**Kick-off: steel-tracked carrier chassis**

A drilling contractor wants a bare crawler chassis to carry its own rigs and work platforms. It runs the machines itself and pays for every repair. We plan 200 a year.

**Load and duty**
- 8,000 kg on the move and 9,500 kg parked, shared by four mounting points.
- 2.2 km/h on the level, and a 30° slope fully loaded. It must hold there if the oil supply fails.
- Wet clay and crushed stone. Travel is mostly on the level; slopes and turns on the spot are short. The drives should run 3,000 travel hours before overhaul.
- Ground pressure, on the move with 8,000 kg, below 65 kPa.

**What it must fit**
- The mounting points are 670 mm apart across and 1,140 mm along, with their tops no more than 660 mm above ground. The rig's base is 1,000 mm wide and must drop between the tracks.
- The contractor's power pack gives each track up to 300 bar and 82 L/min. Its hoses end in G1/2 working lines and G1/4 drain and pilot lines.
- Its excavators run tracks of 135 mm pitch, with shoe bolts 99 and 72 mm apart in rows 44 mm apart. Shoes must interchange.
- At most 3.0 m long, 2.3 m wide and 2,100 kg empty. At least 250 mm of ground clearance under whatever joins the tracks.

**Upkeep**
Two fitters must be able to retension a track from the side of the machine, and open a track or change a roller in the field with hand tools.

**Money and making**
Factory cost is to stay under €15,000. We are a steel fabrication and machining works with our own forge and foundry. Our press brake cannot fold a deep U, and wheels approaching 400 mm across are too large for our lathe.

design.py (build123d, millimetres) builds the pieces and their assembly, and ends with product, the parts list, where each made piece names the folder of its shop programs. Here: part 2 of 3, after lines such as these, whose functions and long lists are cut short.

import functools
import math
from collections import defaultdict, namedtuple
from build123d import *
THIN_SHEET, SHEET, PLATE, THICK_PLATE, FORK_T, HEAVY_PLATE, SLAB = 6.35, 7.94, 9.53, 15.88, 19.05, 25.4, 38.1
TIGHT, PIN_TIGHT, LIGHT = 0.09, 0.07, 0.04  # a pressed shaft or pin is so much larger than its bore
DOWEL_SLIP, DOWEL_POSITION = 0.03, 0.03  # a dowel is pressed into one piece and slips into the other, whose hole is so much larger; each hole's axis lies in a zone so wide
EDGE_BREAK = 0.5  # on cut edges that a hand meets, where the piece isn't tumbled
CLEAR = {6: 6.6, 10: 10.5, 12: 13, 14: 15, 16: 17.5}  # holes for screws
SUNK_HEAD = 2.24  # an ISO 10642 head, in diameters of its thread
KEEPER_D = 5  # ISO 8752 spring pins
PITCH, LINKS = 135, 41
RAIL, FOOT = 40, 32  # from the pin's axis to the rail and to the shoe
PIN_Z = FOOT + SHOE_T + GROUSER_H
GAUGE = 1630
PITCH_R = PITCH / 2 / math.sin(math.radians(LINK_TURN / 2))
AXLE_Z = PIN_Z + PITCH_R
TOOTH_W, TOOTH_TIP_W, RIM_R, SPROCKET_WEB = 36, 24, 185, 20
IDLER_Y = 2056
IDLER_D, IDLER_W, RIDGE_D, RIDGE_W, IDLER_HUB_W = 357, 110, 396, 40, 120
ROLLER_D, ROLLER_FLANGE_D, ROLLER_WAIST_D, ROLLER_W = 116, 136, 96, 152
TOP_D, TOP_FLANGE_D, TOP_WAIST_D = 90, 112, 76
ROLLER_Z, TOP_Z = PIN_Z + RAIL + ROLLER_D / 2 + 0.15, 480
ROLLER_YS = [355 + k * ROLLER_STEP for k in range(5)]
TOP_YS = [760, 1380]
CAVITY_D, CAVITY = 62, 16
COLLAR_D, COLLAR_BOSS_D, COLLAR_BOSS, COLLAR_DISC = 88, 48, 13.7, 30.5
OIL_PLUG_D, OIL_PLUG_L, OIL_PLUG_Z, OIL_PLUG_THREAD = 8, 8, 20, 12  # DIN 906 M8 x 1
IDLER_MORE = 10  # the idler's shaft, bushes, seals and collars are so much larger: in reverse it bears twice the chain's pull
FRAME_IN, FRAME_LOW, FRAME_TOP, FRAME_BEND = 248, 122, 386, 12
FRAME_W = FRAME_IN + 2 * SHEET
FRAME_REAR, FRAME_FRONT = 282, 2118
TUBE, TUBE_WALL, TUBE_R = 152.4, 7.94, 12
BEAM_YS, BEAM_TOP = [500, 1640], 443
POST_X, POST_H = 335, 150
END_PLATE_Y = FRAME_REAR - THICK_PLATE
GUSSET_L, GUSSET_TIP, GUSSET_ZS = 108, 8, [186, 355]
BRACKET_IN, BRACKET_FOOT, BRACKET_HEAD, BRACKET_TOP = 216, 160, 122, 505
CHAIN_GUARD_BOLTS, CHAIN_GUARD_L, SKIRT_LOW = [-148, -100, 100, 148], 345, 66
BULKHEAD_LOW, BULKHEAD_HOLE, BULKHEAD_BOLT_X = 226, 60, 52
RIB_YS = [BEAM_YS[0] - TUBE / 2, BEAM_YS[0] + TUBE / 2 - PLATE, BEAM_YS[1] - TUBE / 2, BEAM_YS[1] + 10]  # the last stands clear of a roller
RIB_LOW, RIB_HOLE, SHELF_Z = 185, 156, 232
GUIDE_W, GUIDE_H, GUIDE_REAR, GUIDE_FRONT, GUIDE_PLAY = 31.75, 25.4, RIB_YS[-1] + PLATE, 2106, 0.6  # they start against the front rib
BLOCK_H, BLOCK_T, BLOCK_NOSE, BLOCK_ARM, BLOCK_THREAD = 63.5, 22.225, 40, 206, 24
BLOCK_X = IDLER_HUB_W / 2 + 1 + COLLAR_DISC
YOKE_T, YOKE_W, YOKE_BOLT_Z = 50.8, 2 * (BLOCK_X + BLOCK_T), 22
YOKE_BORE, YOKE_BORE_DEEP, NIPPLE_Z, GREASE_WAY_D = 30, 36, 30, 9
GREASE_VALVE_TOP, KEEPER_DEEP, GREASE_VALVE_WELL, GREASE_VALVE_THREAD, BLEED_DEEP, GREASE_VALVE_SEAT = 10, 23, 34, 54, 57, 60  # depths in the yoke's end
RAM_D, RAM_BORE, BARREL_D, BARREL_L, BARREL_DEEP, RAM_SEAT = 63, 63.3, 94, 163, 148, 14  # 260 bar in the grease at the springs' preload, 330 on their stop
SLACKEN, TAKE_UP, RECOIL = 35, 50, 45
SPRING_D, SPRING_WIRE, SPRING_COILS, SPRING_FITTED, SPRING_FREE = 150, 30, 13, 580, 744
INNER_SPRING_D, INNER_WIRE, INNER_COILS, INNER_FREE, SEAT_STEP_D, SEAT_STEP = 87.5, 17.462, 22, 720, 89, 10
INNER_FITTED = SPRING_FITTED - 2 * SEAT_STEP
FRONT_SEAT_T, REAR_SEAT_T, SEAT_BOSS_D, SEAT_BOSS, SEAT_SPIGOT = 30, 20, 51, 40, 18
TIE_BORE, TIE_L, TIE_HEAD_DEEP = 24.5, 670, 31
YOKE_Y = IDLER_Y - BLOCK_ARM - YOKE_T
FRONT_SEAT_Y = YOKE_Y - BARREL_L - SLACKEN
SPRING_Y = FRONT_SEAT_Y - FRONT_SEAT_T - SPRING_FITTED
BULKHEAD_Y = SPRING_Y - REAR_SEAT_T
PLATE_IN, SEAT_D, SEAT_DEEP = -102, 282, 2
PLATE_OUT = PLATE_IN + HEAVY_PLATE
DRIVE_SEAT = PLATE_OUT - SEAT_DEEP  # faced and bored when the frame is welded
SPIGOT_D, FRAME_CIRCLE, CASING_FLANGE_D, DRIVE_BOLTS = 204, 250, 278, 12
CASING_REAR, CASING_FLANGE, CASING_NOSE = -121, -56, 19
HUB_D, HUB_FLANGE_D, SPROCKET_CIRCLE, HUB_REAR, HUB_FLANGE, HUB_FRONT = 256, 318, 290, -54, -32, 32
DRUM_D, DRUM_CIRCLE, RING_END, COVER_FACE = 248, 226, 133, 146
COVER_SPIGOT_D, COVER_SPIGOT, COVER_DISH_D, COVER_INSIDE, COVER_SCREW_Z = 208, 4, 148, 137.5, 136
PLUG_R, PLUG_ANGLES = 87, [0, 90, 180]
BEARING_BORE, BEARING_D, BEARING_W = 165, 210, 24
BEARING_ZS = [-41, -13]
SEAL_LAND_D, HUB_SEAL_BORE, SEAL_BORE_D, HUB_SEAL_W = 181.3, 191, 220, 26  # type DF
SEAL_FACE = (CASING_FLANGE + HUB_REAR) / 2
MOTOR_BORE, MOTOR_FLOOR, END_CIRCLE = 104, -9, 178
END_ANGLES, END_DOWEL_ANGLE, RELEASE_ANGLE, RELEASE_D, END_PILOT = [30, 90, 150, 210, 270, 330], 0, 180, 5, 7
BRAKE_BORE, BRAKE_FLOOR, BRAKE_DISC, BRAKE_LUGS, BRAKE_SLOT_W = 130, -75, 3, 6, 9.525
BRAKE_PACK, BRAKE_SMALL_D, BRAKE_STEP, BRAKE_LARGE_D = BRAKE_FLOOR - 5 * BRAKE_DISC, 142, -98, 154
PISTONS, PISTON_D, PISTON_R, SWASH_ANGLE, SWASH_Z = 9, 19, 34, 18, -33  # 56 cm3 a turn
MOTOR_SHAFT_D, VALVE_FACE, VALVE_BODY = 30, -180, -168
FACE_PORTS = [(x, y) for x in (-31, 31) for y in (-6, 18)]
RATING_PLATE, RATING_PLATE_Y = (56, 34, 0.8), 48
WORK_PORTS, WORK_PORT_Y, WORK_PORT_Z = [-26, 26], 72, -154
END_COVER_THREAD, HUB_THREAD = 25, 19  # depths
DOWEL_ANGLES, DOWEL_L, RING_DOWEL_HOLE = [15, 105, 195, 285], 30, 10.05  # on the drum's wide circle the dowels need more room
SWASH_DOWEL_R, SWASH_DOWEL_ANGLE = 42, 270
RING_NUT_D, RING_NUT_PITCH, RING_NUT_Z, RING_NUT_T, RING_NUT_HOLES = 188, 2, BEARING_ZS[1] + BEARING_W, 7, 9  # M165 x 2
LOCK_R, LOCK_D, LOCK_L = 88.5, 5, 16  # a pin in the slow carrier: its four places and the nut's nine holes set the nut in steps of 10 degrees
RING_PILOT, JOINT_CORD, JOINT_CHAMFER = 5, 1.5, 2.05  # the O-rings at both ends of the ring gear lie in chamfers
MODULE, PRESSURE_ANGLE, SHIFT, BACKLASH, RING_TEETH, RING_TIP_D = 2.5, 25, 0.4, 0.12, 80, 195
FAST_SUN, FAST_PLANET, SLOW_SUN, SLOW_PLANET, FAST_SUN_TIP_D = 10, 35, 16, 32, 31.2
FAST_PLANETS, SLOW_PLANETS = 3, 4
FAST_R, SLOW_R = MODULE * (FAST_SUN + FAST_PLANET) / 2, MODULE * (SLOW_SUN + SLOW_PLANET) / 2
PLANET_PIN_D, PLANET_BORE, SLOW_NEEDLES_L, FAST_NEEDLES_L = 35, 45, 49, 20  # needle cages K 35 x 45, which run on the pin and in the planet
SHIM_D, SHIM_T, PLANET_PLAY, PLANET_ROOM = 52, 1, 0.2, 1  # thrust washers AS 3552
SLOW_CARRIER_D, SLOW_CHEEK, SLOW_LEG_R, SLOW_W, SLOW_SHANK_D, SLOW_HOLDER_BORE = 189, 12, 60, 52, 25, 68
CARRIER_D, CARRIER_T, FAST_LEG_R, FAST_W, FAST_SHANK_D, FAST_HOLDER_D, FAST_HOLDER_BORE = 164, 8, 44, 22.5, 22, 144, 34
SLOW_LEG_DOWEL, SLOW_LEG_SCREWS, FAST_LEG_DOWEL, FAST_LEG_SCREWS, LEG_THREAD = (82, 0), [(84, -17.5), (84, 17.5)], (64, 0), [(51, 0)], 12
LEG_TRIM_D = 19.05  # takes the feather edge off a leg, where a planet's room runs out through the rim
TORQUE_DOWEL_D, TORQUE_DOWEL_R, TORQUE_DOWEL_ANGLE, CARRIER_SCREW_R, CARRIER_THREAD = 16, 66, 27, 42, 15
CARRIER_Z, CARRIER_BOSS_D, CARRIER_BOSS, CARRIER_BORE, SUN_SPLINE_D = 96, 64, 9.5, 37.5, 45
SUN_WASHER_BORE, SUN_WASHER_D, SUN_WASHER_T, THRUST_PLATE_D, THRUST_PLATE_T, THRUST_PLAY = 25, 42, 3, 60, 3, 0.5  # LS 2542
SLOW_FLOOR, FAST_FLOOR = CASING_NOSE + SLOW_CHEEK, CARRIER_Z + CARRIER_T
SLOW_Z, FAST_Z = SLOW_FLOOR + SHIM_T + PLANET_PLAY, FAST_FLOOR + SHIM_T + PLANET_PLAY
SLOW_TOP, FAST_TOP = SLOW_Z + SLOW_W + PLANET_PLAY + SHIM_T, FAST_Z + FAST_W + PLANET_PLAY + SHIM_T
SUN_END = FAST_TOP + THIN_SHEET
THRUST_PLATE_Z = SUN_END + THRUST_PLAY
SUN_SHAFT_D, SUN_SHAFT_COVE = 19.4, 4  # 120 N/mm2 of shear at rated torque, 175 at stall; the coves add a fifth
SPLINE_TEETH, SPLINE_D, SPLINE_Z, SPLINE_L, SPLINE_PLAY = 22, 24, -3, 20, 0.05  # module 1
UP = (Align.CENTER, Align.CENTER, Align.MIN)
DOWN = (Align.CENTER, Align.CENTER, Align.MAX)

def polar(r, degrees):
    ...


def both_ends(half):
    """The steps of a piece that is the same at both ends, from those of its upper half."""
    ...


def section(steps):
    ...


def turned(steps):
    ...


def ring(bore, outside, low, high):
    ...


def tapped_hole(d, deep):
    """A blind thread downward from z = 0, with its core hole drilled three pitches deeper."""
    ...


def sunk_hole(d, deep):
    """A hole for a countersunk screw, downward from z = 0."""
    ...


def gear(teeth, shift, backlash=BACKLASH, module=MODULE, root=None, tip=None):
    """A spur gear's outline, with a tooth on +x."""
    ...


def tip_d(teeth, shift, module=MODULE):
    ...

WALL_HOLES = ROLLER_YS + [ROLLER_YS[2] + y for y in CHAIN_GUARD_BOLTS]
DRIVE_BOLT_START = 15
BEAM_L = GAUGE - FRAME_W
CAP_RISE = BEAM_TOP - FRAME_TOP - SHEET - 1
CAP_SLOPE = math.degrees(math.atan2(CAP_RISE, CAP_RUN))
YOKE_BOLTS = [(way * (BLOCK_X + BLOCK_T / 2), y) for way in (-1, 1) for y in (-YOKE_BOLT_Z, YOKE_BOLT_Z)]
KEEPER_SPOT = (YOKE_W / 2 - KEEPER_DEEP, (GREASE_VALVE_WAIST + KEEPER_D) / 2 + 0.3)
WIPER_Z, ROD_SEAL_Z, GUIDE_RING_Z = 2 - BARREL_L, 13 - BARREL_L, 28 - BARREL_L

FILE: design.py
def make_grease_nipple():
    with BuildPart() as nipple:
        revolve(section([(0, -5.5), (10, -5.5, 0.6), (10, 0), (6, 0), (6, 3), (4.9, 4.4), (4.9, 5.8), (6.5, 6.8), (6.5, 7.9), (3.2, 10.5), (0, 10.5)]), Axis.Z)
        with BuildSketch():
            RegularPolygon(11 / 2, 6, major_radius=False, rotation=30)
        extrude(amount=3)
        with Locations((0, 0, 10.5)):
            Cylinder(1, 1, mode=Mode.SUBTRACT)
        with Locations((0, 0, 9.6)):
            Sphere(0.9)  # the ball that closes it
        with Locations((0, 0, -5.5)):
            Cylinder(1.25, 8.5, align=UP, mode=Mode.SUBTRACT)
    return nipple.part


# ---------------------------------------------------------------- Travel drive

MOTOR_BEARING_D, MOTOR_BEARING_W, SHAFT_SEAL_D, SHAFT_SEAL_W = 62, 16, 47, 7
MOTOR_SEAT_D = MOTOR_BEARING_D + 0.02  # G6: the bearing slides in on its shaft, and the swash plate keeps its outer ring on the shoulder
SHAFT_SEAL_Z = MOTOR_FLOOR + MOTOR_BEARING_W + 1
THREAD_RELIEF_D, THREAD_RELIEF = BEARING_BORE - 3, (RING_NUT_Z - 4, RING_NUT_Z)
SEAL_FLOORS = [SEAL_FACE - HUB_SEAL_W / 2, SEAL_FACE + HUB_SEAL_W / 2]
CASING = [(BRAKE_LARGE_D, CASING_REAR, 1), (SPIGOT_D, CASING_REAR, 2), (SPIGOT_D, DRIVE_SEAT), (CASING_FLANGE_D, DRIVE_SEAT, 1), (CASING_FLANGE_D, CASING_FLANGE, 1),
          (SEAL_LAND_D, CASING_FLANGE), (SEAL_LAND_D, BEARING_ZS[0], 1),
          (BEARING_BORE, BEARING_ZS[0]), (BEARING_BORE, THREAD_RELIEF[0]), (THREAD_RELIEF_D, THREAD_RELIEF[0]), (THREAD_RELIEF_D, RING_NUT_Z), (BEARING_BORE, RING_NUT_Z),
          (BEARING_BORE, CASING_NOSE, 1.3), (34, CASING_NOSE), (34, SHAFT_SEAL_Z + SHAFT_SEAL_W), (SHAFT_SEAL_D, SHAFT_SEAL_Z + SHAFT_SEAL_W),
          (SHAFT_SEAL_D, SHAFT_SEAL_Z - 1, 0.5), (MOTOR_SEAT_D, SHAFT_SEAL_Z - 1), (MOTOR_SEAT_D, MOTOR_FLOOR, 0.5), (MOTOR_BORE, MOTOR_FLOOR),
          (MOTOR_BORE, BRAKE_FLOOR, 1), (BRAKE_BORE, BRAKE_FLOOR), (BRAKE_BORE, BRAKE_PACK, 0.5), (BRAKE_SMALL_D, BRAKE_PACK), (BRAKE_SMALL_D, BRAKE_STEP, 1), (BRAKE_LARGE_D, BRAKE_STEP)]
SWASH_DOWEL = (*polar(SWASH_DOWEL_R, SWASH_DOWEL_ANGLE), MOTOR_FLOOR)
END_DOWEL, RELEASE_PORT = ((*polar(END_CIRCLE / 2, a), CASING_REAR) for a in (END_DOWEL_ANGLE, RELEASE_ANGLE))
RELEASE_Z = BRAKE_STEP - RELEASE_D / 2 - 0.5


def planet_spots(r, count):
    return [polar(r, k * 360 / count) for k in range(count)]


def on_legs(count, *spots):
    """The same spots on each leg of a carrier, given outward along the leg and across it."""
    return [tuple(Vector(spot).rotate(Axis.Z, (k + 0.5) * 360 / count))[:2] for k in range(count) for spot in spots]


TORQUE_DOWELS = [polar(TORQUE_DOWEL_R, k * 360 / SLOW_PLANETS + way * TORQUE_DOWEL_ANGLE) for k in range(SLOW_PLANETS) for way in (-1, 1)]
TORQUE_DOWEL_Z = SLOW_FLOOR - 0.5 - DOWEL_L
CARRIER_SCREWS, LOCK_SPOT = on_legs(SLOW_PLANETS, (CARRIER_SCREW_R, 0)), on_legs(SLOW_PLANETS, (LOCK_R, 0))[0]


def make_motor_casing():
    with BuildPart() as casing:
        revolve(section(CASING), Axis.Z)
        revolve(section([(SEAL_LAND_D, SEAL_FLOORS[0]), (SEAL_BORE_D, SEAL_FLOORS[0]), (SEAL_BORE_D, CASING_FLANGE - 0.5), (SEAL_BORE_D + 1, CASING_FLANGE), (SEAL_LAND_D, CASING_FLANGE)]),
                Axis.Z, mode=Mode.SUBTRACT)  # holds the standing half of the face seal
        with Locations((0, 0, DRIVE_SEAT)):
            with PolarLocations(FRAME_CIRCLE / 2, DRIVE_BOLTS, DRIVE_BOLT_START):
                Cylinder(16 / 2, CASING_FLANGE - DRIVE_SEAT, align=UP, mode=Mode.SUBTRACT)
        with Locations(*[(x, y, TORQUE_DOWEL_Z - 1) for x, y in TORQUE_DOWELS]):
            Cylinder(TORQUE_DOWEL_D / 2, DOWEL_L, align=UP, mode=Mode.SUBTRACT)
        with Locations(*[(x, y, CASING_NOSE) for x, y in CARRIER_SCREWS]):
            add(tapped_hole(10, CARRIER_THREAD), mode=Mode.SUBTRACT)
        with Locations(SWASH_DOWEL, END_DOWEL):
            Cylinder(10 / 2, DOWEL_L / 2 + 1, align=UP, mode=Mode.SUBTRACT)
        with Locations((0, 0, BRAKE_PACK)):  # slots for the lugs of the brake's plates
            with PolarLocations(BRAKE_BORE / 2, BRAKE_LUGS):
                Cylinder(BRAKE_SLOT_W / 2, BRAKE_FLOOR - BRAKE_PACK, align=UP, mode=Mode.SUBTRACT)
        with Locations(RELEASE_PORT):  # oil from the valve block to the brake piston's step
            Cylinder(RELEASE_D / 2, RELEASE_Z - CASING_REAR, align=UP, mode=Mode.SUBTRACT)
        with Locations(Rot(0, 0, RELEASE_ANGLE) * Pos(0, 0, RELEASE_Z) * Rot(0, 90, 0)):
            Cylinder(RELEASE_D / 2, SPIGOT_D, align=UP, mode=Mode.SUBTRACT)
        with Locations(*[Pos(*polar(END_CIRCLE / 2, a), CASING_REAR) * Rot(180, 0, 0) for a in END_ANGLES]):
            add(tapped_hole(12, END_COVER_THREAD), mode=Mode.SUBTRACT)
    return casing.part


HUB_SHOULDER, HUB_SEAT_D = [BEARING_ZS[0] + BEARING_W, BEARING_ZS[1]], BEARING_D - 0.04  # N7
HUB = [(SEAL_BORE_D, HUB_REAR, 1), (HUB_D, HUB_REAR, 2), (HUB_D, HUB_FLANGE), (HUB_FLANGE_D, HUB_FLANGE, 2), (HUB_FLANGE_D, -SPROCKET_WEB / 2, 1), (HUB_D, -SPROCKET_WEB / 2), (HUB_D, HUB_FRONT, 3),
       (HUB_SEAT_D, HUB_FRONT, JOINT_CHAMFER), (HUB_SEAT_D, HUB_SHOULDER[1]), (BEARING_D - 12, HUB_SHOULDER[1]), (BEARING_D - 12, HUB_SHOULDER[0]), (HUB_SEAT_D, HUB_SHOULDER[0]),
       (HUB_SEAT_D, SEAL_FLOORS[1], 0.5), (SEAL_BORE_D, SEAL_FLOORS[1])]
DRUM_DOWELS = [polar(DRUM_CIRCLE / 2, a) for a in DOWEL_ANGLES]


def make_hub():
    with BuildPart() as hub:
        revolve(section(HUB), Axis.Z)
        with PolarLocations(SPROCKET_CIRCLE / 2, DRIVE_BOLTS):
            Hole(14 / 2)
        with Locations((0, 0, HUB_FRONT)):
            with PolarLocations(DRUM_CIRCLE / 2, DRIVE_BOLTS):
                add(tapped_hole(10, HUB_THREAD), mode=Mode.SUBTRACT)
        with Locations(*[(x, y, HUB_FRONT) for x, y in DRUM_DOWELS]):
            Cylinder(10 / 2, DOWEL_L / 2 + 1, align=DOWN, mode=Mode.SUBTRACT)
    return hub.part


RING_REAR, RING_PILOT_D, RING_TEETH_END = HUB_FRONT - RING_PILOT, BEARING_D - 0.1, RING_END - COVER_SPIGOT - 1
RING_BLANK = [(RING_TIP_D, RING_REAR), (RING_PILOT_D, RING_REAR, 0.5), (RING_PILOT_D, HUB_FRONT), (DRUM_D, HUB_FRONT, 1), (DRUM_D, RING_END, 1),
              (COVER_SPIGOT_D, RING_END, JOINT_CHAMFER), (COVER_SPIGOT_D, RING_TEETH_END), (RING_TIP_D, RING_TEETH_END)]
RING_ROOT_R = MODULE * (RING_TEETH / 2 - SHIFT + 1.25)


def ring_teeth():
    return gear(RING_TEETH, -SHIFT, -BACKLASH, root=RING_TIP_D / 2 - 0.5, tip=RING_ROOT_R)


def make_ring_gear():
    with BuildPart() as piece:
        revolve(section(RING_BLANK), Axis.Z)
        extrude(ring_teeth(), RING_END, dir=(0, 0, 1), mode=Mode.SUBTRACT)
        with PolarLocations(DRUM_CIRCLE / 2, DRIVE_BOLTS):
            Hole(CLEAR[10] / 2)
        with Locations(*[(x, y, HUB_FRONT) for x, y in DRUM_DOWELS]):
            Cylinder(RING_DOWEL_HOLE / 2, DOWEL_L / 2 + 1, align=UP, mode=Mode.SUBTRACT)
    return piece.part


COVER_PILOT, COVER_PILOT_END, THRUST_FLOOR = COVER_SPIGOT_D - 0.1, RING_END - COVER_SPIGOT, THRUST_PLATE_Z + THRUST_PLATE_T
COVER = [(0, COVER_FACE), (DRUM_D, COVER_FACE, 1.5), (DRUM_D, RING_END, 1), (COVER_PILOT, RING_END), (COVER_PILOT, COVER_PILOT_END, 0.5), (COVER_DISH_D, COVER_PILOT_END),
         (COVER_DISH_D, COVER_INSIDE), (THRUST_PLATE_D, COVER_INSIDE), (THRUST_PLATE_D, THRUST_FLOOR), (0, THRUST_FLOOR)]
THRUST_PLATE = [(0, 0), (THRUST_PLATE_D + TIGHT, 0), (THRUST_PLATE_D + TIGHT, THRUST_PLATE_T, 0.3), (0, THRUST_PLATE_T)]
G1_4, G3_8, G1_2 = 13.157, 16.662, 20.955  # ISO 228 pipe threads
PLUG_WELL_D, PLUG_WELL, PLUG_WASHER, SCREW_WELL_D = 28, 4.5, 1.5, 17.5


def make_drive_cover():
    with BuildPart() as cover:
        revolve(section(COVER), Axis.Z)
        with Locations((0, 0, COVER_FACE)):
            with PolarLocations(DRUM_CIRCLE / 2, DRIVE_BOLTS):
                CounterBoreHole(CLEAR[10] / 2, SCREW_WELL_D / 2, COVER_FACE - COVER_SCREW_Z)
            with Locations(*[polar(PLUG_R, a) for a in PLUG_ANGLES]):  # fill, level and drain
                CounterBoreHole(G3_8 / 2, PLUG_WELL_D / 2, PLUG_WELL)
        chamfer(cover.faces().sort_by(Axis.Z)[-1].inner_wires().edges(), EDGE_BREAK)
    return cover.part


def make_thrust_plate():
    """The sun shaft and the fast holder run against it."""
    return turned(THRUST_PLATE)


RING_NUT = [(BEARING_BORE, 0), (RING_NUT_D, 0, 0.5), (RING_NUT_D, RING_NUT_T, 0.5), (BEARING_BORE, RING_NUT_T)]


def make_ring_nut():
    """Sets the hub's bearings. A pin spanner turns it by its holes, and the slow carrier's pin locks it by one of them."""
    with BuildPart() as nut:
        revolve(section(RING_NUT), Axis.Z)
        with PolarLocations(LOCK_R, RING_NUT_HOLES):
            Hole((LOCK_D + 0.2) / 2)
    return nut.part


def gear_blank(teeth, shift, bore, width):
    return [(bore, 0, 0.5), (tip_d(teeth, shift), 0), (tip_d(teeth, shift), width), (bore, width, 0.5)]


def spur_gear(teeth, shift, bore, width):
    with BuildPart() as piece:
        extrude(gear(teeth, shift), width, dir=(0, 0, 1))
        revolve(section([(0, 0), (bore + 1, 0), (bore, 0.5), (bore, width - 0.5), (bore + 1, width), (0, width)]), Axis.Z, mode=Mode.SUBTRACT)
    return piece.part


def make_slow_planet():
    return spur_gear(SLOW_PLANET, -SHIFT, PLANET_BORE, SLOW_W)


def make_fast_planet():
    return spur_gear(FAST_PLANET, -SHIFT, PLANET_BORE, FAST_W)


# The slow sun floats between its planets, and stands on a hardened washer. The fast carrier sits on a shoulder of its teeth.
SUN_WASHER_Z, SUN_Z, SUN_BORE = SLOW_FLOOR + 0.5 - SUN_WASHER_T, SLOW_FLOOR + 0.7, SPLINE_D + 0.5
SLOW_SUN_W, SUN_SHOULDER = FAST_FLOOR - 0.5 - SUN_Z, CARRIER_Z - CARRIER_BOSS - SUN_Z
SLOW_SUN_BLANK = [(SUN_BORE, 0, 0.5), (tip_d(SLOW_SUN, SHIFT), 0), (tip_d(SLOW_SUN, SHIFT), SUN_SHOULDER), (SUN_SPLINE_D, SUN_SHOULDER), (SUN_SPLINE_D, SLOW_SUN_W, 0.5), (SUN_BORE, SLOW_SUN_W, 0.5)]


def make_slow_sun():
    with BuildPart() as sun:
        extrude(gear(SLOW_SUN, SHIFT, tip=tip_d(SLOW_SUN, SHIFT) / 2 + 0.1), SLOW_SUN_W, dir=(0, 0, 1))
        revolve(section(SLOW_SUN_BLANK), Axis.Z, mode=Mode.INTERSECT)
    return sun.part


SUN_NECK = (SPLINE_Z + SPLINE_L + SUN_SHAFT_COVE, FAST_Z - SUN_SHAFT_COVE)  # the centres of its coves
SUN_SHAFT = [(0, SPLINE_Z), (SPLINE_D, SPLINE_Z, 0.5), (SPLINE_D, SUN_NECK[1]), (FAST_SUN_TIP_D, SUN_NECK[1]), (FAST_SUN_TIP_D, FAST_TOP), (SUN_SHAFT_D, FAST_TOP), (SUN_SHAFT_D, SUN_END, 1), (0, SUN_END)]


def make_sun_shaft():
    """Its neck lies under the roots of spline and pinion, and their teeth run out in its coves."""
    middle = sum(SUN_NECK) / 2
    with BuildPart() as shaft:
        extrude(Plane.XY.offset(SPLINE_Z) * gear(SPLINE_TEETH, 0, SPLINE_PLAY, 1, tip=SPLINE_D / 2 + 0.1), middle - SPLINE_Z, dir=(0, 0, 1))
        extrude(Plane.XY.offset(middle) * gear(FAST_SUN, SHIFT, tip=FAST_SUN_TIP_D / 2 + 0.1), SUN_END - middle, dir=(0, 0, 1))
        revolve(section(SUN_SHAFT), Axis.Z, mode=Mode.INTERSECT)
        with BuildSketch(Plane.XZ):
            with Locations((SUN_SHAFT_D / 2, middle)):
                RectangleRounded(FAST_SUN_TIP_D, SUN_NECK[1] - SUN_NECK[0] + 2 * SUN_SHAFT_COVE, SUN_SHAFT_COVE, align=(Align.MIN, Align.CENTER))
        revolve(axis=Axis.Z, mode=Mode.SUBTRACT)
    return shaft.part


SLOW_CARRIER = [(SUN_WASHER_BORE + 1, CASING_NOSE), (SLOW_CARRIER_D, CASING_NOSE, 1), (SLOW_CARRIER_D, SLOW_TOP, 0.5), (2 * SLOW_LEG_R, SLOW_TOP), (2 * SLOW_LEG_R, SLOW_FLOOR),
                (SUN_WASHER_D + 0.2, SLOW_FLOOR), (SUN_WASHER_D + 0.2, SUN_WASHER_Z), (SUN_WASHER_BORE + 1, SUN_WASHER_Z)]
CARRIER_BLANK = [(CARRIER_BORE, CARRIER_Z - CARRIER_BOSS), (CARRIER_BOSS_D, CARRIER_Z - CARRIER_BOSS, 1), (CARRIER_BOSS_D, CARRIER_Z), (CARRIER_D, CARRIER_Z, 1), (CARRIER_D, FAST_TOP, 0.5),
                 (2 * FAST_LEG_R, FAST_TOP), (2 * FAST_LEG_R, FAST_FLOOR), (CARRIER_BORE, FAST_FLOOR)]
Stage = namedtuple("Stage", "rim_d pins shank_d room_d floor top holder_t dowels dowel_d screws")
SLOW = Stage(SLOW_CARRIER_D, planet_spots(SLOW_R, SLOW_PLANETS), SLOW_SHANK_D, tip_d(SLOW_PLANET, -SHIFT) + 2 * PLANET_ROOM, SLOW_FLOOR, SLOW_TOP, PLATE,
             on_legs(SLOW_PLANETS, SLOW_LEG_DOWEL), TORQUE_DOWEL_D, on_legs(SLOW_PLANETS, *SLOW_LEG_SCREWS))
FAST = Stage(CARRIER_D, planet_spots(FAST_R, FAST_PLANETS), FAST_SHANK_D, tip_d(FAST_PLANET, -SHIFT) + 2 * PLANET_ROOM, FAST_FLOOR, FAST_TOP, THIN_SHEET,
             on_legs(FAST_PLANETS, FAST_LEG_DOWEL), 10, on_legs(FAST_PLANETS, *FAST_LEG_SCREWS))


def leg_dowel_z(stage):
    return stage.top + stage.holder_t - 0.3 - DOWEL_L


def leg_tips(stage):
    """Where the planets' rooms meet the carrier's rim."""
    rim, room, orbit, count = stage.rim_d / 2, stage.room_d / 2, math.hypot(*stage.pins[0]), len(stage.pins)
    aside = math.degrees(math.acos((rim ** 2 + orbit ** 2 - room ** 2) / (2 * rim * orbit)))
    return [polar(rim, k * 360 / count + way * aside) for k in range(count) for way in (-1, 1)]


def legged_carrier(blank, stage):
    with BuildPart() as carrier:
        revolve(section(blank), Axis.Z)
        with Locations(*[(x, y, stage.floor) for x, y in stage.pins]):
            Cylinder(stage.room_d / 2, stage.top - stage.floor, align=UP, mode=Mode.SUBTRACT)
            Cylinder(stage.shank_d / 2, SLOW_CHEEK, align=DOWN, mode=Mode.SUBTRACT)
        with Locations(*[(x, y, stage.floor) for x, y in leg_tips(stage)]):
            Cylinder(LEG_TRIM_D / 2, stage.top - stage.floor, align=UP, mode=Mode.SUBTRACT)
        with Locations(*[(x, y, leg_dowel_z(stage) - 1) for x, y in stage.dowels]):
            Cylinder(stage.dowel_d / 2, DOWEL_L, align=UP, mode=Mode.SUBTRACT)
        with Locations(*[(x, y, stage.top) for x, y in stage.screws]):
            add(tapped_hole(6, LEG_THREAD), mode=Mode.SUBTRACT)
    return carrier.part


def make_slow_carrier():
    with BuildPart() as carrier:
        add(legged_carrier(SLOW_CARRIER, SLOW))
        with Locations(*[(x, y, SLOW_FLOOR) for x, y in TORQUE_DOWELS]):
            Cylinder((TORQUE_DOWEL_D + DOWEL_SLIP) / 2, SLOW_CHEEK, align=DOWN, mode=Mode.SUBTRACT)
        with Locations(*[(x, y, SLOW_FLOOR) for x, y in CARRIER_SCREWS]):
            add(sunk_hole(10, SLOW_CHEEK), mode=Mode.SUBTRACT)
        with Locations((*LOCK_SPOT, CASING_NOSE)):
            Cylinder(LOCK_D / 2, LOCK_L - RING_NUT_T + 1, align=UP, mode=Mode.SUBTRACT)
    return carrier.part


def carrier_spline():
    return gear(SLOW_SUN, SHIFT, -SPLINE_PLAY, root=CARRIER_BORE / 2 - 0.5, tip=SUN_SPLINE_D / 2 + 0.1)


def make_planet_carrier():
    with BuildPart() as carrier:
        add(legged_carrier(CARRIER_BLANK, FAST))
        extrude(carrier_spline(), FAST_FLOOR, dir=(0, 0, 1), mode=Mode.SUBTRACT)  # takes the slow sun's teeth
    return carrier.part


def planet_holder(stage, outside, bore):
    with BuildPart() as holder:
        add(ring(bore, outside, 0, stage.holder_t))
        with Locations(*stage.pins):
            Hole(stage.shank_d / 2)
        with Locations(*stage.dowels):
            Hole((stage.dowel_d + DOWEL_SLIP) / 2)
        with Locations(*[(x, y, stage.holder_t) for x, y in stage.screws]):
            add(sunk_hole(6, stage.holder_t), mode=Mode.SUBTRACT)
    return holder.part


def make_slow_holder():
    return planet_holder(SLOW, SLOW_CARRIER_D, SLOW_HOLDER_BORE)


def make_fast_holder():
    return planet_holder(FAST, FAST_HOLDER_D, FAST_HOLDER_BORE)


def planet_pin(stage, cheek):
    """One end is pressed into the carrier, the other slips into the holder; its two shoulders lie between them."""
    length, tight, slip, end = stage.top - stage.floor - 0.1, stage.shank_d + LIGHT, stage.shank_d - 0.03, stage.top - stage.floor + stage.holder_t - 0.3
    return [(0, 0.3 - cheek), (tight, 0.3 - cheek, 0.5), (tight, 0), (PLANET_PIN_D, 0), (PLANET_PIN_D, length, 0.3), (slip, length), (slip, end, 0.5), (0, end)]


SLOW_PIN, FAST_PIN = planet_pin(SLOW, SLOW_CHEEK), planet_pin(FAST, CARRIER_T)


def make_slow_planet_pin():
    return turned(SLOW_PIN)


def make_fast_planet_pin():
    return turned(FAST_PIN)


# ---------------------------------------------------------------- Bought units of the drive

BARREL_REAR, BARREL_FRONT, MOTOR_BARREL_D, END_COVER_REAR = -115, -61, 96, -139
MOTOR_JOURNAL_D = MOTOR_SHAFT_D + 0.015  # m5
PISTON_L = 50
O_CORD, O_GROOVE, O_GROOVE_W = 2.5, 2, 3.4
BRAKE_PISTON_REAR, PILOT_END = BRAKE_STEP - 12, CASING_REAR + END_PILOT
BRAKE_RINGS = [(BRAKE_SMALL_D, (BRAKE_PACK + BRAKE_STEP) / 2 + 0.5), (BRAKE_LARGE_D, BRAKE_PISTON_REAR + 3.2)]  # the bore that each O-ring seals, and its z
PILOT_RING = (BRAKE_LARGE_D, CASING_REAR + 4)
RELEASE_RING_D, RELEASE_RING_DEEP = 6, 1.15


def o_groove(bore, z):
    return ring(bore - 2 * O_GROOVE, bore, z - O_GROOVE_W / 2, z + O_GROOVE_W / 2)


def make_swash_plate():  # the tilt piston of the second speed is left out
    with BuildPart() as swash:
        add(ring(42, MOTOR_BORE - 0.05, 2 * SWASH_Z, MOTOR_FLOOR))
        chamfer(swash.edges().filter_by(GeomType.CIRCLE).group_by(Axis.Z)[-1], 1)
        with Locations(SWASH_DOWEL):
            Cylinder(10.1 / 2, DOWEL_L / 2 + 1, align=DOWN, mode=Mode.SUBTRACT)
        split(bisect_by=Plane((0, 0, SWASH_Z), z_dir=(0, -math.sin(math.radians(SWASH_ANGLE)), math.cos(math.radians(SWASH_ANGLE)))), keep=Keep.TOP)
    return swash.part


def make_motor_rotor():
    """Shaft, cylinder barrel and the two brake discs that are splined on it."""
    with BuildPart() as rotor:
        revolve(section([(0, END_COVER_REAR + 6), (20, END_COVER_REAR + 6), (20, BARREL_REAR), (MOTOR_BARREL_D, BARREL_REAR, 1), (MOTOR_BARREL_D, BARREL_FRONT, 1),
                         (36, BARREL_FRONT), (36, MOTOR_FLOOR), (MOTOR_JOURNAL_D, MOTOR_FLOOR), (MOTOR_JOURNAL_D, SPLINE_Z + SPLINE_L, 1), (0, SPLINE_Z + SPLINE_L)]), Axis.Z)
        for k in (1, 3):
            add(ring(MOTOR_BARREL_D - 2, BRAKE_BORE - 4, BRAKE_FLOOR - (k + 1) * BRAKE_DISC, BRAKE_FLOOR - k * BRAKE_DISC))
        with Locations((0, 0, BARREL_FRONT)):
            with PolarLocations(PISTON_R, PISTONS):
                Cylinder(PISTON_D / 2, BARREL_FRONT - BARREL_REAR - 6, align=DOWN, mode=Mode.SUBTRACT)
                Cylinder(4, BARREL_FRONT - BARREL_REAR, align=DOWN, mode=Mode.SUBTRACT)
        extrude(Plane.XY.offset(SPLINE_Z - 0.3) * gear(SPLINE_TEETH, 0, -SPLINE_PLAY, 1, root=SPLINE_D / 2 - 1.9, tip=SPLINE_D / 2 + 0.1), SPLINE_L + 1, dir=(0, 0, 1), mode=Mode.SUBTRACT)
    return rotor.part


def make_motor_piston():  # its slipper is left out
    with BuildPart() as piston:
        r = PISTON_D / 2 - 0.03
        with BuildSketch(Plane.XZ):
            with BuildLine():
                nose = RadiusArc((0, r), (r, 0), r)
                Polyline(nose @ 1, (r, -PISTON_L), (0, -PISTON_L), nose @ 0)
            make_face()
        revolve(axis=Axis.Z)
    return piston.part


def piston_z(angle):
    """The centre of a piston's ball end where it bears on the swash plate."""
    tilt = math.radians(SWASH_ANGLE)
    return SWASH_Z + PISTON_R * math.sin(math.radians(angle)) * math.tan(tilt) - PISTON_D / 2 / math.cos(tilt)


def make_brake_plates():
    """Three steel plates, whose lugs lie in the casing's slots; drawn as one"""
    with BuildPart() as plates:
        with Locations((0, 0, BRAKE_PACK)):
            Cylinder(BRAKE_BORE / 2 - 0.2, BRAKE_FLOOR - BRAKE_PACK, align=UP)
            with PolarLocations(BRAKE_BORE / 2, BRAKE_LUGS):
                Cylinder(BRAKE_SLOT_W / 2 - 0.15, BRAKE_FLOOR - BRAKE_PACK, align=UP)
        Hole(MOTOR_BARREL_D / 2 + 2)
        with Locations(*[(0, 0, BRAKE_FLOOR - k * BRAKE_DISC) for k in (1, 3)]):
            Cylinder(BRAKE_BORE / 2 - 1.5, BRAKE_DISC, align=DOWN, mode=Mode.SUBTRACT)
    return plates.part


def make_brake_piston():
    bore, small, large, step_z = MOTOR_BARREL_D + 4, BRAKE_SMALL_D - 0.1, BRAKE_LARGE_D - 0.1, BRAKE_STEP - RELEASE_D - 0.5
    with BuildPart() as piston:
        revolve(section([(bore, BRAKE_PACK), (small, BRAKE_PACK, 0.5), (small, step_z), (large, step_z), (large, BRAKE_PISTON_REAR), (bore, BRAKE_PISTON_REAR)]), Axis.Z)
        for seal in BRAKE_RINGS:
            add(o_groove(*seal), mode=Mode.SUBTRACT)
    return piston.part


def make_brake_spring():
    return turned([(102, BRAKE_PISTON_REAR), (102, BRAKE_PISTON_REAR - 3), (BRAKE_LARGE_D - 1, PILOT_END), (BRAKE_LARGE_D - 1, PILOT_END + 3)])


def make_valve_block():
    """The motor's end cover, with its valve plate, counterbalance spool and ports. A pilot centres it in the casing, and a dowel times it to the swash plate."""
    pilot = BRAKE_LARGE_D - 0.03
    with BuildPart() as block:
        revolve(section([(0, END_COVER_REAR), (200, END_COVER_REAR, 2), (200, CASING_REAR), (pilot, CASING_REAR), (pilot, PILOT_END, 0.5), (102, PILOT_END), (102, CASING_REAR),
                         (92, CASING_REAR), (92, BARREL_REAR - 0.05), (20.1, BARREL_REAR - 0.05), (20.1, END_COVER_REAR + 5), (0, END_COVER_REAR + 5)]), Axis.Z)
        add(o_groove(*PILOT_RING), mode=Mode.SUBTRACT)
        with BuildSketch(Plane.XY.offset(END_COVER_REAR)):
            RectangleRounded(104, 2 * WORK_PORT_Y, 8)
        extrude(amount=VALVE_BODY - END_COVER_REAR)
        with BuildSketch(Plane.XY.offset(VALVE_BODY)):
            with Locations((0, WORK_PORT_Y)):
                RectangleRounded(92, 94, 6, align=(Align.CENTER, Align.MAX))
        extrude(amount=VALVE_FACE - VALVE_BODY)
        with Locations((0, 6, VALVE_FACE)):  # gauge plug
            Cylinder(7, 2, align=DOWN)
        with BuildSketch(Plane.XY.offset(VALVE_FACE - 2)):
            with Locations((0, 6)):
                RegularPolygon(5 / 2, 6, major_radius=False)
        extrude(amount=5, mode=Mode.SUBTRACT)
        with BuildSketch(Plane.YZ):  # caps of the counterbalance spool
            with Locations((0, END_COVER_REAR - 15)):
                RegularPolygon(15, 6)
        extrude(amount=80, both=True)
        with BuildSketch(Plane.YZ):  # relief valves
            with Locations((-46, VALVE_BODY + 8)):
                Circle(15)
        extrude(amount=60, both=True)
        with BuildSketch(Plane.XY.offset(CASING_REAR)):  # a slot toward the pilot, so that the dowel only sets the angle
            with Locations(END_DOWEL[:2]):
                SlotCenterToCenter(1, 10 + DOWEL_SLIP, rotation=END_DOWEL_ANGLE)
        extrude(amount=-DOWEL_L / 2 - 1, mode=Mode.SUBTRACT)
        with Locations(RELEASE_PORT):  # the spool feeds the brake here
            Cylinder(RELEASE_D / 2, 14, align=DOWN, mode=Mode.SUBTRACT)
            Cylinder(RELEASE_RING_D / 2 + JOINT_CORD + 0.1, RELEASE_RING_DEEP, align=DOWN, mode=Mode.SUBTRACT)
        with Locations(*[polar(END_CIRCLE / 2, a) for a in END_ANGLES]):
            Hole(CLEAR[12] / 2)
        with Locations(*[(x, y, VALVE_FACE) for x, y in FACE_PORTS]):
            Cylinder(G1_4 / 2, 16, align=UP, mode=Mode.SUBTRACT)
        with Locations(*[Pos(x, WORK_PORT_Y, WORK_PORT_Z) * Rot(-90, 0, 0) for x in WORK_PORTS]):
            Cylinder(G1_2 / 2, 18, align=DOWN, mode=Mode.SUBTRACT)
        with BuildSketch(Plane.XY.offset(BARREL_REAR)):  # the two kidney ports
            for start in (-65, 115):
                SlotArc(CenterArc((0, 0), PISTON_R, start, 130, mode=Mode.PRIVATE), 8)
        extrude(amount=-14, mode=Mode.SUBTRACT)
    return block.part


def make_gallery_plug():
    return turned([(0, -5.5), (RELEASE_D, -5.5, 0.3), (RELEASE_D, 0), (RELEASE_D - 1, 0), (RELEASE_D - 1, -1), (0, -1)])

def make_rating_plate():
    with BuildPart() as piece:
        with BuildSketch():
            RectangleRounded(*RATING_PLATE[:2], 2)
        extrude(amount=-RATING_PLATE[2])
    return piece.part


def ball_race(bore, outside, width, ball, balls, inner):
    """One ring of a ball bearing; the inner one carries the balls."""
    middle, land = (bore + outside) / 2, 0.6 * ball
    with BuildPart() as race:
        add(turned([(bore, 0, 0.8), (middle - land, 0), (middle - land, width), (bore, width, 0.8)] if inner else [(middle + land, 0), (outside, 0, 0.8), (outside, width, 0.8), (middle + land, width)]))
        with Locations((0, 0, width / 2)):
            Torus(middle / 2, ball / 2 + (-0.1 if inner else 0.04), mode=Mode.SUBTRACT)
            if inner:
                with PolarLocations(middle / 2, balls):
                    Sphere(ball / 2)
    return race.part


def needle_cage(length):
    middle, needle = (PLANET_PIN_D + PLANET_BORE) / 4, (PLANET_BORE - PLANET_PIN_D) / 2
    with BuildPart() as cage:
        Cylinder(middle + 0.3 * needle, length)
        Hole(middle - 0.2 * needle)
        with PolarLocations(middle, 18):
            Cylinder(needle / 2 - 0.01, length - 3)
    return cage.part


def make_shaft_seal():
    return turned([(MOTOR_SHAFT_D, 1), (34, 1), (36, 5), (43, 5), (43, 0), (SHAFT_SEAL_D, 0), (SHAFT_SEAL_D, SHAFT_SEAL_W, 0.6), (33, SHAFT_SEAL_W), (MOTOR_SHAFT_D, 3)])


def o_ring(bore, cord):
    with BuildPart() as seal:
        Torus((bore + cord) / 2, cord / 2)
    return seal.part


# ---------------------------------------------------------------- Standard fasteners

HEXAGON = {12: (18, 7.5), 14: (21, 8.8), 16: (24, 10), 24: (36, 15)}  # across flats, head height


def hexagon(d, height):
    flats = HEXAGON[d][0]
    with BuildPart() as head:
        with BuildSketch():
            RegularPolygon(flats / 2, 6, major_radius=False)
        extrude(amount=height)
        revolve(section([(0, 0), (1.2 * flats, 0), (1.2 * flats, height - 0.07 * flats), (0.96 * flats, height), (0, height)]), Axis.Z, mode=Mode.INTERSECT)
    return head.part


def hex_bolt(d, length):
    with BuildPart() as bolt:
        add(hexagon(d, HEXAGON[d][1]))
        Cylinder(d / 2, length, align=DOWN)
    return bolt.part


def hex_nut(d, height):
    with BuildPart() as nut:
        add(hexagon(d, height))
        Hole(d / 2)
    return nut.part


def socket_head(d, length, head_d, head, key, key_deep):
    with BuildPart() as screw:
        revolve(section([(0, -length), (d, -length, 0.6), (d, 0), (head_d, 0), (head_d, head, 0.8), (0, head)]), Axis.Z)
        with BuildSketch(Plane.XY.offset(head)):
            RegularPolygon(key / 2, 6, major_radius=False)
        extrude(amount=-key_deep, mode=Mode.SUBTRACT)
    return screw.part


def cap_screw(d, length):
    return socket_head(d, length, {10: 16, 12: 18}[d], d, {10: 8, 12: 10}[d], 0.55 * d)


def sunk_screw(d, length):
    head = SUNK_HEAD * d
    with BuildPart() as screw:
        revolve(section([(0, -length), (d, -length, 0.1 * d), (d, (d - head) / 2), (head, 0), (0, 0)]), Axis.Z)
        with BuildSketch():
            RegularPolygon({6: 4, 10: 6}[d] / 2, 6, major_radius=False)
        extrude(amount=-0.44 * d, mode=Mode.SUBTRACT)
    return screw.part


def dowel(d, length):
    return turned([(0, 0), (d, 0, 0.08 * d), (d, length, 0.08 * d), (0, length)])


def spring_pin(length):
    with BuildPart() as pin:
        revolve(section(both_ends([(KEEPER_D - 2, length / 2), (KEEPER_D, length / 2, 0.5)])), Axis.Z)
        Box(KEEPER_D, 0.4, length, align=(Align.MIN, Align.CENTER, Align.CENTER), mode=Mode.SUBTRACT)
    return pin.part


def make_oil_plug():
    with BuildPart() as piece:
        revolve(section([(0, -OIL_PLUG_L), (OIL_PLUG_D, -OIL_PLUG_L, 0.6), (OIL_PLUG_D, 0, 0.6), (0, 0)]), Axis.Z)
        with BuildSketch():
            RegularPolygon(4 / 2, 6, major_radius=False)
        extrude(amount=-4, mode=Mode.SUBTRACT)
    return piece.part


# ---------------------------------------------------------------- The chain's path

RAIL_GAP = 0.3  # between a rail and a top roller
WRAP = math.pi * PITCH_R
LOOP = 2 * (WRAP + IDLER_Y)


def pin_path(s, crowns, sag):
    """Where a pin is, s along the loop from the top of the sprocket: down round it, forward, up round the idler, and back over the top rollers."""
    s %= LOOP
    if s < WRAP:
        y, z = polar(PITCH_R, 90 + 180 * s / WRAP)
        return y, AXLE_Z + z
    if s < WRAP + IDLER_Y:
        return s - WRAP, PIN_Z
    if s < 2 * WRAP + IDLER_Y:
        y, z = polar(PITCH_R, 180 * (s - WRAP - IDLER_Y) / WRAP - 90)
        return IDLER_Y + y, AXLE_Z + z
    y, props = LOOP - s, [(0, AXLE_Z + PITCH_R), *zip(TOP_YS, crowns), (IDLER_Y, AXLE_Z + PITCH_R)]
    (y0, z0), (y1, z1) = next(pair for pair in zip(props, props[1:]) if y <= pair[1][0])
    t = (y - y0) / (y1 - y0)
    return y, z0 + t * (z1 - z0) - 4 * sag * t * (1 - t)


def lay_pins(start, crowns, sag):
    s, pins = start, [pin_path(start, crowns, sag)]
    for _ in range(LINKS):
        s += PITCH
        for _ in range(7):
            s += PITCH - math.dist(pins[-1], pin_path(s, crowns, sag))
        pins.append(pin_path(s, crowns, sag))
    return pins, s - start - LOOP


@functools.cache
def chain(angle):
    """Each link set's pin and slope while the first one's pin lies at this angle on the sprocket. The top run lies on its rollers, and sags until the loop closes."""
    start, lie = (angle - 90) / 180 * WRAP, TOP_D / 2 + RAIL + RAIL_GAP
    crowns, sag = [TOP_Z + lie] * len(TOP_YS), 12
    for _ in range(40):
        pins, spare = lay_pins(start, crowns, sag)
        sag += 5 * spare
        for k, y in enumerate(TOP_YS):
            over = [(a, b) for a, b in zip(pins, pins[1:]) if a[1] > TOP_Z and abs(a[0] + b[0] - 2 * y) < 2 * PITCH]
            crowns[k] += lie - min(off_link(a, b, (y, TOP_Z)) for a, b in over)
    pins, slopes = lay_pins(start, crowns, sag)[0], []
    for a, b in zip(pins, pins[1:]):
        slope = math.degrees(math.atan2(b[1] - a[1], b[0] - a[0]))
        slopes.append(slope + 360 * round(((slopes[-1] if slopes else angle + 90) - slope) / 360))
    return list(zip(pins, slopes))


def off_link(a, b, point):
    t = min(1, max(0, ((point[0] - a[0]) * (b[0] - a[0]) + (point[1] - a[1]) * (b[1] - a[1])) / PITCH ** 2))
    return math.dist(point, (a[0] + t * (b[0] - a[0]), a[1] + t * (b[1] - a[1])))


# ---------------------------------------------------------------- Layout

SIDES = {"left": -1, "right": 1}
FIRST_PIN = {"left": 216, "right": 230}  # degrees round the sprocket, from +y toward +z
FORWARD, BACKWARD, UPWARD, BELOW, RIGHT, LEFT = (0, 1, 0), (0, -1, 0), (0, 0, 1), (0, 0, -1), (1, 0, 0), (-1, 0, 0)

places, bodies, joins = defaultdict(list), {"frame": []}, []
joints, couples, loops, followers, stops, springs, drives = [], [], [], [], [], [], []


def put(name, at, body="frame"):
    places[name].append(at)
    bodies.setdefault(body, []).append(f"{name}-{len(places[name])}")
    return bodies[body][-1]


def join(how, piece, *others):
    joins.extend([piece, other, how] for other in others)


def step(copies, way=None, travel=0):
    return {"put": [copies] if isinstance(copies, str) else list(copies), **({"from": list(way), "travel": travel} if way else {})}


def group(name, steps, way=None, travel=0):
    return [{"group": name, "steps": steps}, step("@" + name, way, travel)]


def hinge(name, on, at, **more):
    joints.append({"name": name, "type": "hinge", "on": on, "moves": name, "at": list(at), "axis": list(RIGHT), **more})


def facing(x, y, z, way):
    """A round piece with its z across the chassis, toward +x or -x."""
    return Pos(x, y, z) * Rot(0, 90 * way, 0)


def lengthwise(x, y):
    """A round piece with its z forward, at the height of the axles."""
    return Pos(x, y, AXLE_Z) * Rot(-90, 0, 0)


def side_plate(x, y, z, way, thick):
    """A plate with its x forward and its y up, from x toward +x or -x."""
    return Plane((x - thick * (way < 0), y, z), x_dir=FORWARD, z_dir=RIGHT).location


def cross_plate(x, y, z, way, thick):
    """A plate with its x toward +x or -x and its y up, from y forward."""
    return Plane((x, y + thick * (way > 0), z), x_dir=(way, 0, 0), z_dir=(0, -way, 0)).location


def side_frame(side, out):
    """One welded side frame: the half of its channel that the beams meet, and its steps.

    A jig holds the roller seats in line and the guide bars at their gauge. The drive's seat is machined last, square to that line.
    """
    x = out * GAUGE / 2
    halves = [put(name, Pos(x, 0, 0)) for name in ("Left channel half", "Right channel half")]
    bulkhead = put("Bulkhead", cross_plate(x, BULKHEAD_Y - SLAB, AXLE_Z, 1, SLAB))
    ribs = [put("Channel rib", cross_plate(x, y, AXLE_Z, 1, PLATE)) for y in RIB_YS]
    shelf = put("Shelf", Pos(x, FRAME_REAR, SHELF_Z))
    fork = put("Fork plate", Pos(x, 0, FRAME_TOP - SHEET - FORK_T))
    gussets = [put("Gusset", Pos(x - out * FRAME_W / 2, FRAME_REAR, z + PLATE * (out > 0)) * Rot(0, 90 + 90 * out, 0)) for z in GUSSET_ZS]
    lift = BLOCK_H / 2 + GUIDE_PLAY + GUIDE_H / 2
    guides = [put("Guide bar", Pos(x + way * (FRAME_IN - GUIDE_W) / 2, (GUIDE_REAR + GUIDE_FRONT) / 2, AXLE_Z + z)) for z in (lift, -lift) for way in (-1, 1)]
    seats = [put("Roller seat", side_plate(x + way * FRAME_IN / 2, y, ROLLER_Z, -way, PLATE)) for y in ROLLER_YS for way in (-1, 1)]
    skirts = [put("Idler guard", side_plate(x + way * FRAME_IN / 2, IDLER_Y, AXLE_Z, -way, SHEET)) for way in (-1, 1)]
    brackets = [put("Top bracket", side_plate(x + way * BRACKET_IN / 2, y, TOP_Z, way, PLATE)) for y in TOP_YS for way in (-1, 1)]
    end = put("End plate", cross_plate(x, END_PLATE_Y, AXLE_Z, -out, THICK_PLATE))
    mount = put("Drive plate", Plane((x + out * PLATE_IN, 0, AXLE_Z), x_dir=FORWARD, z_dir=(out, 0, 0)).location)
    guard = put("Motor guard", Plane((x + out * PLATE_OUT, 0, AXLE_Z), x_dir=FORWARD, z_dir=(-out, 0, 0)).location)
    join("weld", *halves)  # MAG welds throughout
    for k, half in enumerate(halves):
        join("weld", half, bulkhead, *ribs, shelf, fork, *guides[k::2], *seats[k::2], skirts[k], *brackets[k::2], end)
    join("weld", shelf, ribs[0])
    join("weld", ribs[-1], fork, *guides)
    join("weld", halves[out < 0], *gussets)
    join("weld", end, shelf, mount, guard, *gussets)
    join("weld", mount, guard)
    steps = [step(halves[0]), step(halves[1], RIGHT, 50), step([bulkhead, *ribs], BELOW, 300), step(shelf, BELOW, 150), step(fork, BELOW, 280),
             step(guides[:2], BELOW, 260), step(guides[2:], BELOW, 160), step(seats, BELOW, 100), step(skirts, FORWARD, 400), step(brackets, UPWARD, 50),
             step(end, BACKWARD, 50), step(gussets, (-out, 0, 0), 100), step(mount, BACKWARD, 50), step(guard, BACKWARD, 450)]
    return halves[out < 0], steps


def welded_frame():
    (left, left_steps), (right, right_steps) = (side_frame(side, out) for side, out in SIDES.items())
    beams = [put("Cross beam", facing(-BEAM_L / 2, y, BEAM_TOP - TUBE / 2, 1)) for y in BEAM_YS]
    posts, cheeks, caps = [], [], []
    for beam, y in zip(beams, BEAM_YS):
        join("weld", beam, left, right)
        for out, channel in ((-1, left), (1, right)):
            posts.append(put("Post", Pos(out * POST_X, y, BEAM_TOP)))
            cheeks += [put("Beam cheek", cross_plate(out * BEAM_L / 2, edge, FRAME_TOP, out, SHEET)) for edge in (y - TUBE / 2, y + TUBE / 2 - SHEET)]
            caps.append(put("Beam cap", Pos(out * BEAM_L / 2, y, FRAME_TOP + CAP_RISE) * Rot(0, 0, 90 - 90 * out) * Rot(0, CAP_SLOPE, 0)))
            join("weld", beam, posts[-1], *cheeks[-2:])
            join("weld", channel, *cheeks[-2:])
            join("weld", caps[-1], beam, channel, *cheeks[-2:])
    return [*left_steps, step(beams, RIGHT, 50), *group("right side frame", right_steps, RIGHT, 50), step(cheeks, UPWARD, 100), step(caps, UPWARD, 100), step(posts, UPWARD, 50)]


ROLLER_ENDS = ("Wheel bush", "End collar", "Turning seal ring", "Fixed seal ring")
IDLER_ENDS = ("Idler bush", "Idler collar", "Idler turning seal ring", "Idler fixed seal ring")


def wheel(name, shell, shaft, x, y, z, width, on="frame", ends=ROLLER_ENDS):
    """A roller or idler on its shaft, with a bush, a face seal and a collar at each end. It is then tried for leaks, and filled with oil at one plug while the other vents it."""
    shell, shaft = put(shell, facing(x, y, z, 1), name), put(shaft, facing(x, y, z, 1), on)
    hinge(name, on, (x, y, z))
    inner, outer, plugs = [step(shell)], [step(shaft, RIGHT, 250)], []
    rim = (COLLAR_D + IDLER_MORE * (ends == IDLER_ENDS)) / 2
    for way in (-1, 1):
        face, side = facing(x + way * width / 2, y, z, way) * Rot(0, 0, 90 - 90 * way), (way, 0, 0)
        bush, collar = put(ends[0], face * Pos(0, 0, -CAVITY), name), put(ends[1], face * Pos(0, 0, 1), on)
        turning, fixed = put(ends[2], face * Pos(0, 0, 0.5), name), put(ends[3], face * Pos(0, 0, 0.5) * Rot(180, 0, 0), on)
        plugs.append(put("Oil plug", face * Pos(rim - 1, 0, 1 + OIL_PLUG_Z) * Rot(0, 90, 0), on))
        join("press", shell, bush, turning)
        join("press", collar, shaft, fixed)
        inner.append(step(bush, side, 70))
        outer += [step([turning, fixed], side, 90), step(collar, side, 90)]
    return shaft, [*inner, *outer, step(plugs, BELOW, 20)]


def rollers(side, out):
    """The seats take the bottom rollers' load."""
    # The walls stand a millimetre wider as welded, and the bolts draw them onto the shafts' ends
    x, steps, bolts = out * GAUGE / 2, [], {-1: ([], []), 1: ([], [])}

    def bolt(name, half, y, z, way):
        bolts[way][0].append(put("Washer M16", facing(x + way * half, y, z, way)))
        bolts[way][1].append(put(name, facing(x + way * (half + 3), y, z, way)))

    for k, y in enumerate(ROLLER_YS, 1):
        steps += group(f"{side} bottom roller {k}", wheel(f"{side} roller {k}", "Bottom roller", "Bottom shaft", x, y, ROLLER_Z, ROLLER_W)[1], BELOW, 180)
    for k, y in enumerate(TOP_YS, 1):
        steps += group(f"{side} upper roller {k}", wheel(f"{side} top roller {k}", "Top roller", "Top shaft", x, y, TOP_Z, ROLLER_W)[1], UPWARD, 120)
    for way in (-1, 1):
        steps.append(step(put("Chain guard", side_plate(x + way * FRAME_IN / 2, ROLLER_YS[2], ROLLER_Z, -way, PLATE)), BELOW, 130))
        for y in WALL_HOLES:
            bolt("Bolt M16x40", FRAME_W / 2, y, ROLLER_Z, way)
        for y in TOP_YS:
            bolt("Bolt M16x40", BRACKET_IN / 2 + PLATE, y, TOP_Z, way)
        nuts = [put("Nut M16", facing(x + way * (FRAME_IN / 2 - PLATE), ROLLER_YS[2] + y, ROLLER_Z, -way)) for y in CHAIN_GUARD_BOLTS]
        steps += [step(bolts[way][0], (way, 0, 0), 20), step(bolts[way][1], (way, 0, 0), 55), step(nuts, (-way, 0, 0), 30)]
    return steps


def adjuster(side, out):
    """The recoil springs, the grease cylinder and the idler in its yoke. The springs are squeezed in a press for the nuts to go on.

    The slide blocks run between the guide bars, and the idler's collars run along the bars' edges.
    """
    x, recoil, slide = out * GAUGE / 2, f"{side} recoil", f"{side} adjuster"
    rear = put("Rear spring seat", lengthwise(x, BULKHEAD_Y))
    tube = put("Stop tube", lengthwise(x, SPRING_Y + SEAT_BOSS))
    spring, inner = put("Recoil spring", lengthwise(x, SPRING_Y)), put("Inner spring", lengthwise(x, SPRING_Y + SEAT_STEP))
    front, rod = (put(name, lengthwise(x, FRONT_SEAT_Y), recoil) for name in ("Front spring seat", "Piston rod"))
    tie = put("Tie bolt", lengthwise(x, FRONT_SEAT_Y - TIE_HEAD_DEEP), recoil)
    nut = put("Nut M24", lengthwise(x, BULKHEAD_Y - SEAT_SPIGOT) * Rot(180, 0, 0), recoil)
    lock = put("Lock nut M24", lengthwise(x, BULKHEAD_Y - SEAT_SPIGOT - 21.5) * Rot(180, 0, 0), recoil)
    barrel = put("Grease cylinder", lengthwise(x, YOKE_Y), slide)
    guide, seal, wiper = (put(name, lengthwise(x, YOKE_Y + z), slide) for name, z in (("Guide ring", GUIDE_RING_Z), ("Rod seal", ROD_SEAL_Z), ("Rod wiper", WIPER_Z)))
    at = lengthwise(x, YOKE_Y) * Rot(0, 0, 90 - 90 * out)
    yoke, port = put("Yoke", at, slide), at * Pos(YOKE_W / 2, 0, NIPPLE_Z) * Rot(0, 90, 0)
    valve, nipple = put("Grease valve", port, slide), put("Grease nipple", port * Pos(0, 0, -GREASE_VALVE_TOP), slide)
    keeper = put("Valve keeper", at * Pos(*KEEPER_SPOT, YOKE_T / 2), slide)
    screws = [put("Screw M10x70", at * Pos(*spot) * Rot(180, 0, 0), slide) for spot in YOKE_BOLTS]
    blocks = [put("Slide block", side_plate(x + way * (BLOCK_X + BLOCK_T / 2), IDLER_Y, AXLE_Z, 1, 0), slide) for way in (-1, 1)]
    joints.append({"name": recoil, "type": "slide", "on": "frame", "moves": recoil, "at": [x, BULKHEAD_Y, AXLE_Z], "axis": list(FORWARD), "range": [-RECOIL, 0]})
    # Grease is pumped in to tighten the chain, and let out by loosening the valve a turn; trapped, it holds the setting. The adjuster has no stop
    # outward but the chain: the take-up is what a worn chain allows, and a new one is only passed by pressing the spring back
    joints.append({"name": slide, "type": "slide", "on": recoil, "moves": slide, "at": [x, YOKE_Y - BARREL_L / 2, AXLE_Z], "axis": list(FORWARD),
                   "range": [-SLACKEN, TAKE_UP], "after": {recoil: -RECOIL}, "holds_by": "load"})
    shaft, idler_steps = wheel(f"{side} idler", "Idler", "Idler shaft", x, IDLER_Y, AXLE_Z, IDLER_HUB_W, slide, IDLER_ENDS)
    stops.extend([{"joint": recoil, "at": 0, "between": [nut, rear]}, {"joint": recoil, "at": -RECOIL, "between": [front, tube]}, {"joint": slide, "at": -SLACKEN, "between": [barrel, front]}])
    for coil, start, length in ((spring, SPRING_Y, SPRING_FITTED), (inner, SPRING_Y + SEAT_STEP, INNER_FITTED)):
        springs.append({"copy": coil, "from": ["frame", [x, start, AXLE_Z]], "to": [recoil, [x, start + length, AXLE_Z]]})
    join("weld", rear, tube)
    join("press", front, rod)
    join("press", barrel, yoke, seal, wiper)  # seal and wiper are folded into their grooves, where their outsides grip
    join("press", yoke, keeper)
    join("press", shaft, *blocks)
    pack = [step(rear), step(tube, FORWARD, 30), step(inner, FORWARD, SPRING_FITTED), step(spring, FORWARD, SPRING_FITTED), step(front, FORWARD, 60),
            step(tie, FORWARD, TIE_L + 50), step(nut, BACKWARD, 70), step(lock, BACKWARD, 50), step(rod, FORWARD, 30)]
    carriage = [*idler_steps, step(blocks[0], LEFT, 40), step(blocks[1], RIGHT, 40), step(yoke, BACKWARD, 30), step(screws, BACKWARD, 80),
                *group(f"{side} cylinder", [step(barrel), step(guide, BACKWARD, 60), step(seal, BACKWARD, 30), step(wiper, BACKWARD, 20)], BACKWARD, 30),
                step(valve, (out, 0, 0), 70), step(keeper, BACKWARD, 60), step(nipple, (out, 0, 0), 30)]
    bolts = [put("Bolt M12x55", lengthwise(x + way * BULKHEAD_BOLT_X, BULKHEAD_Y - SLAB) * Rot(180, 0, 0)) for way in (-1, 1)]
    return [*group(f"{side} spring pack", pack, FORWARD, 1300), {"put": bolts, "path": [[0, -65, 0], [0, 0, -300]]}, *group(f"{side} idler carriage", carriage, FORWARD, 560)]


def mesh(ring_angle, carrier_angle, count, planet_teeth, sun_teeth):
    """The angles of a stage's planets and of their sun, so that all teeth mesh."""
    spots = [carrier_angle + k * 360 / count for k in range(count)]
    planets = [a - (a - ring_angle) * RING_TEETH / planet_teeth for a in spots]
    return list(zip(spots, planets)), spots[0] - (180 - (spots[0] + 180 - planets[0]) * planet_teeth) / sun_teeth
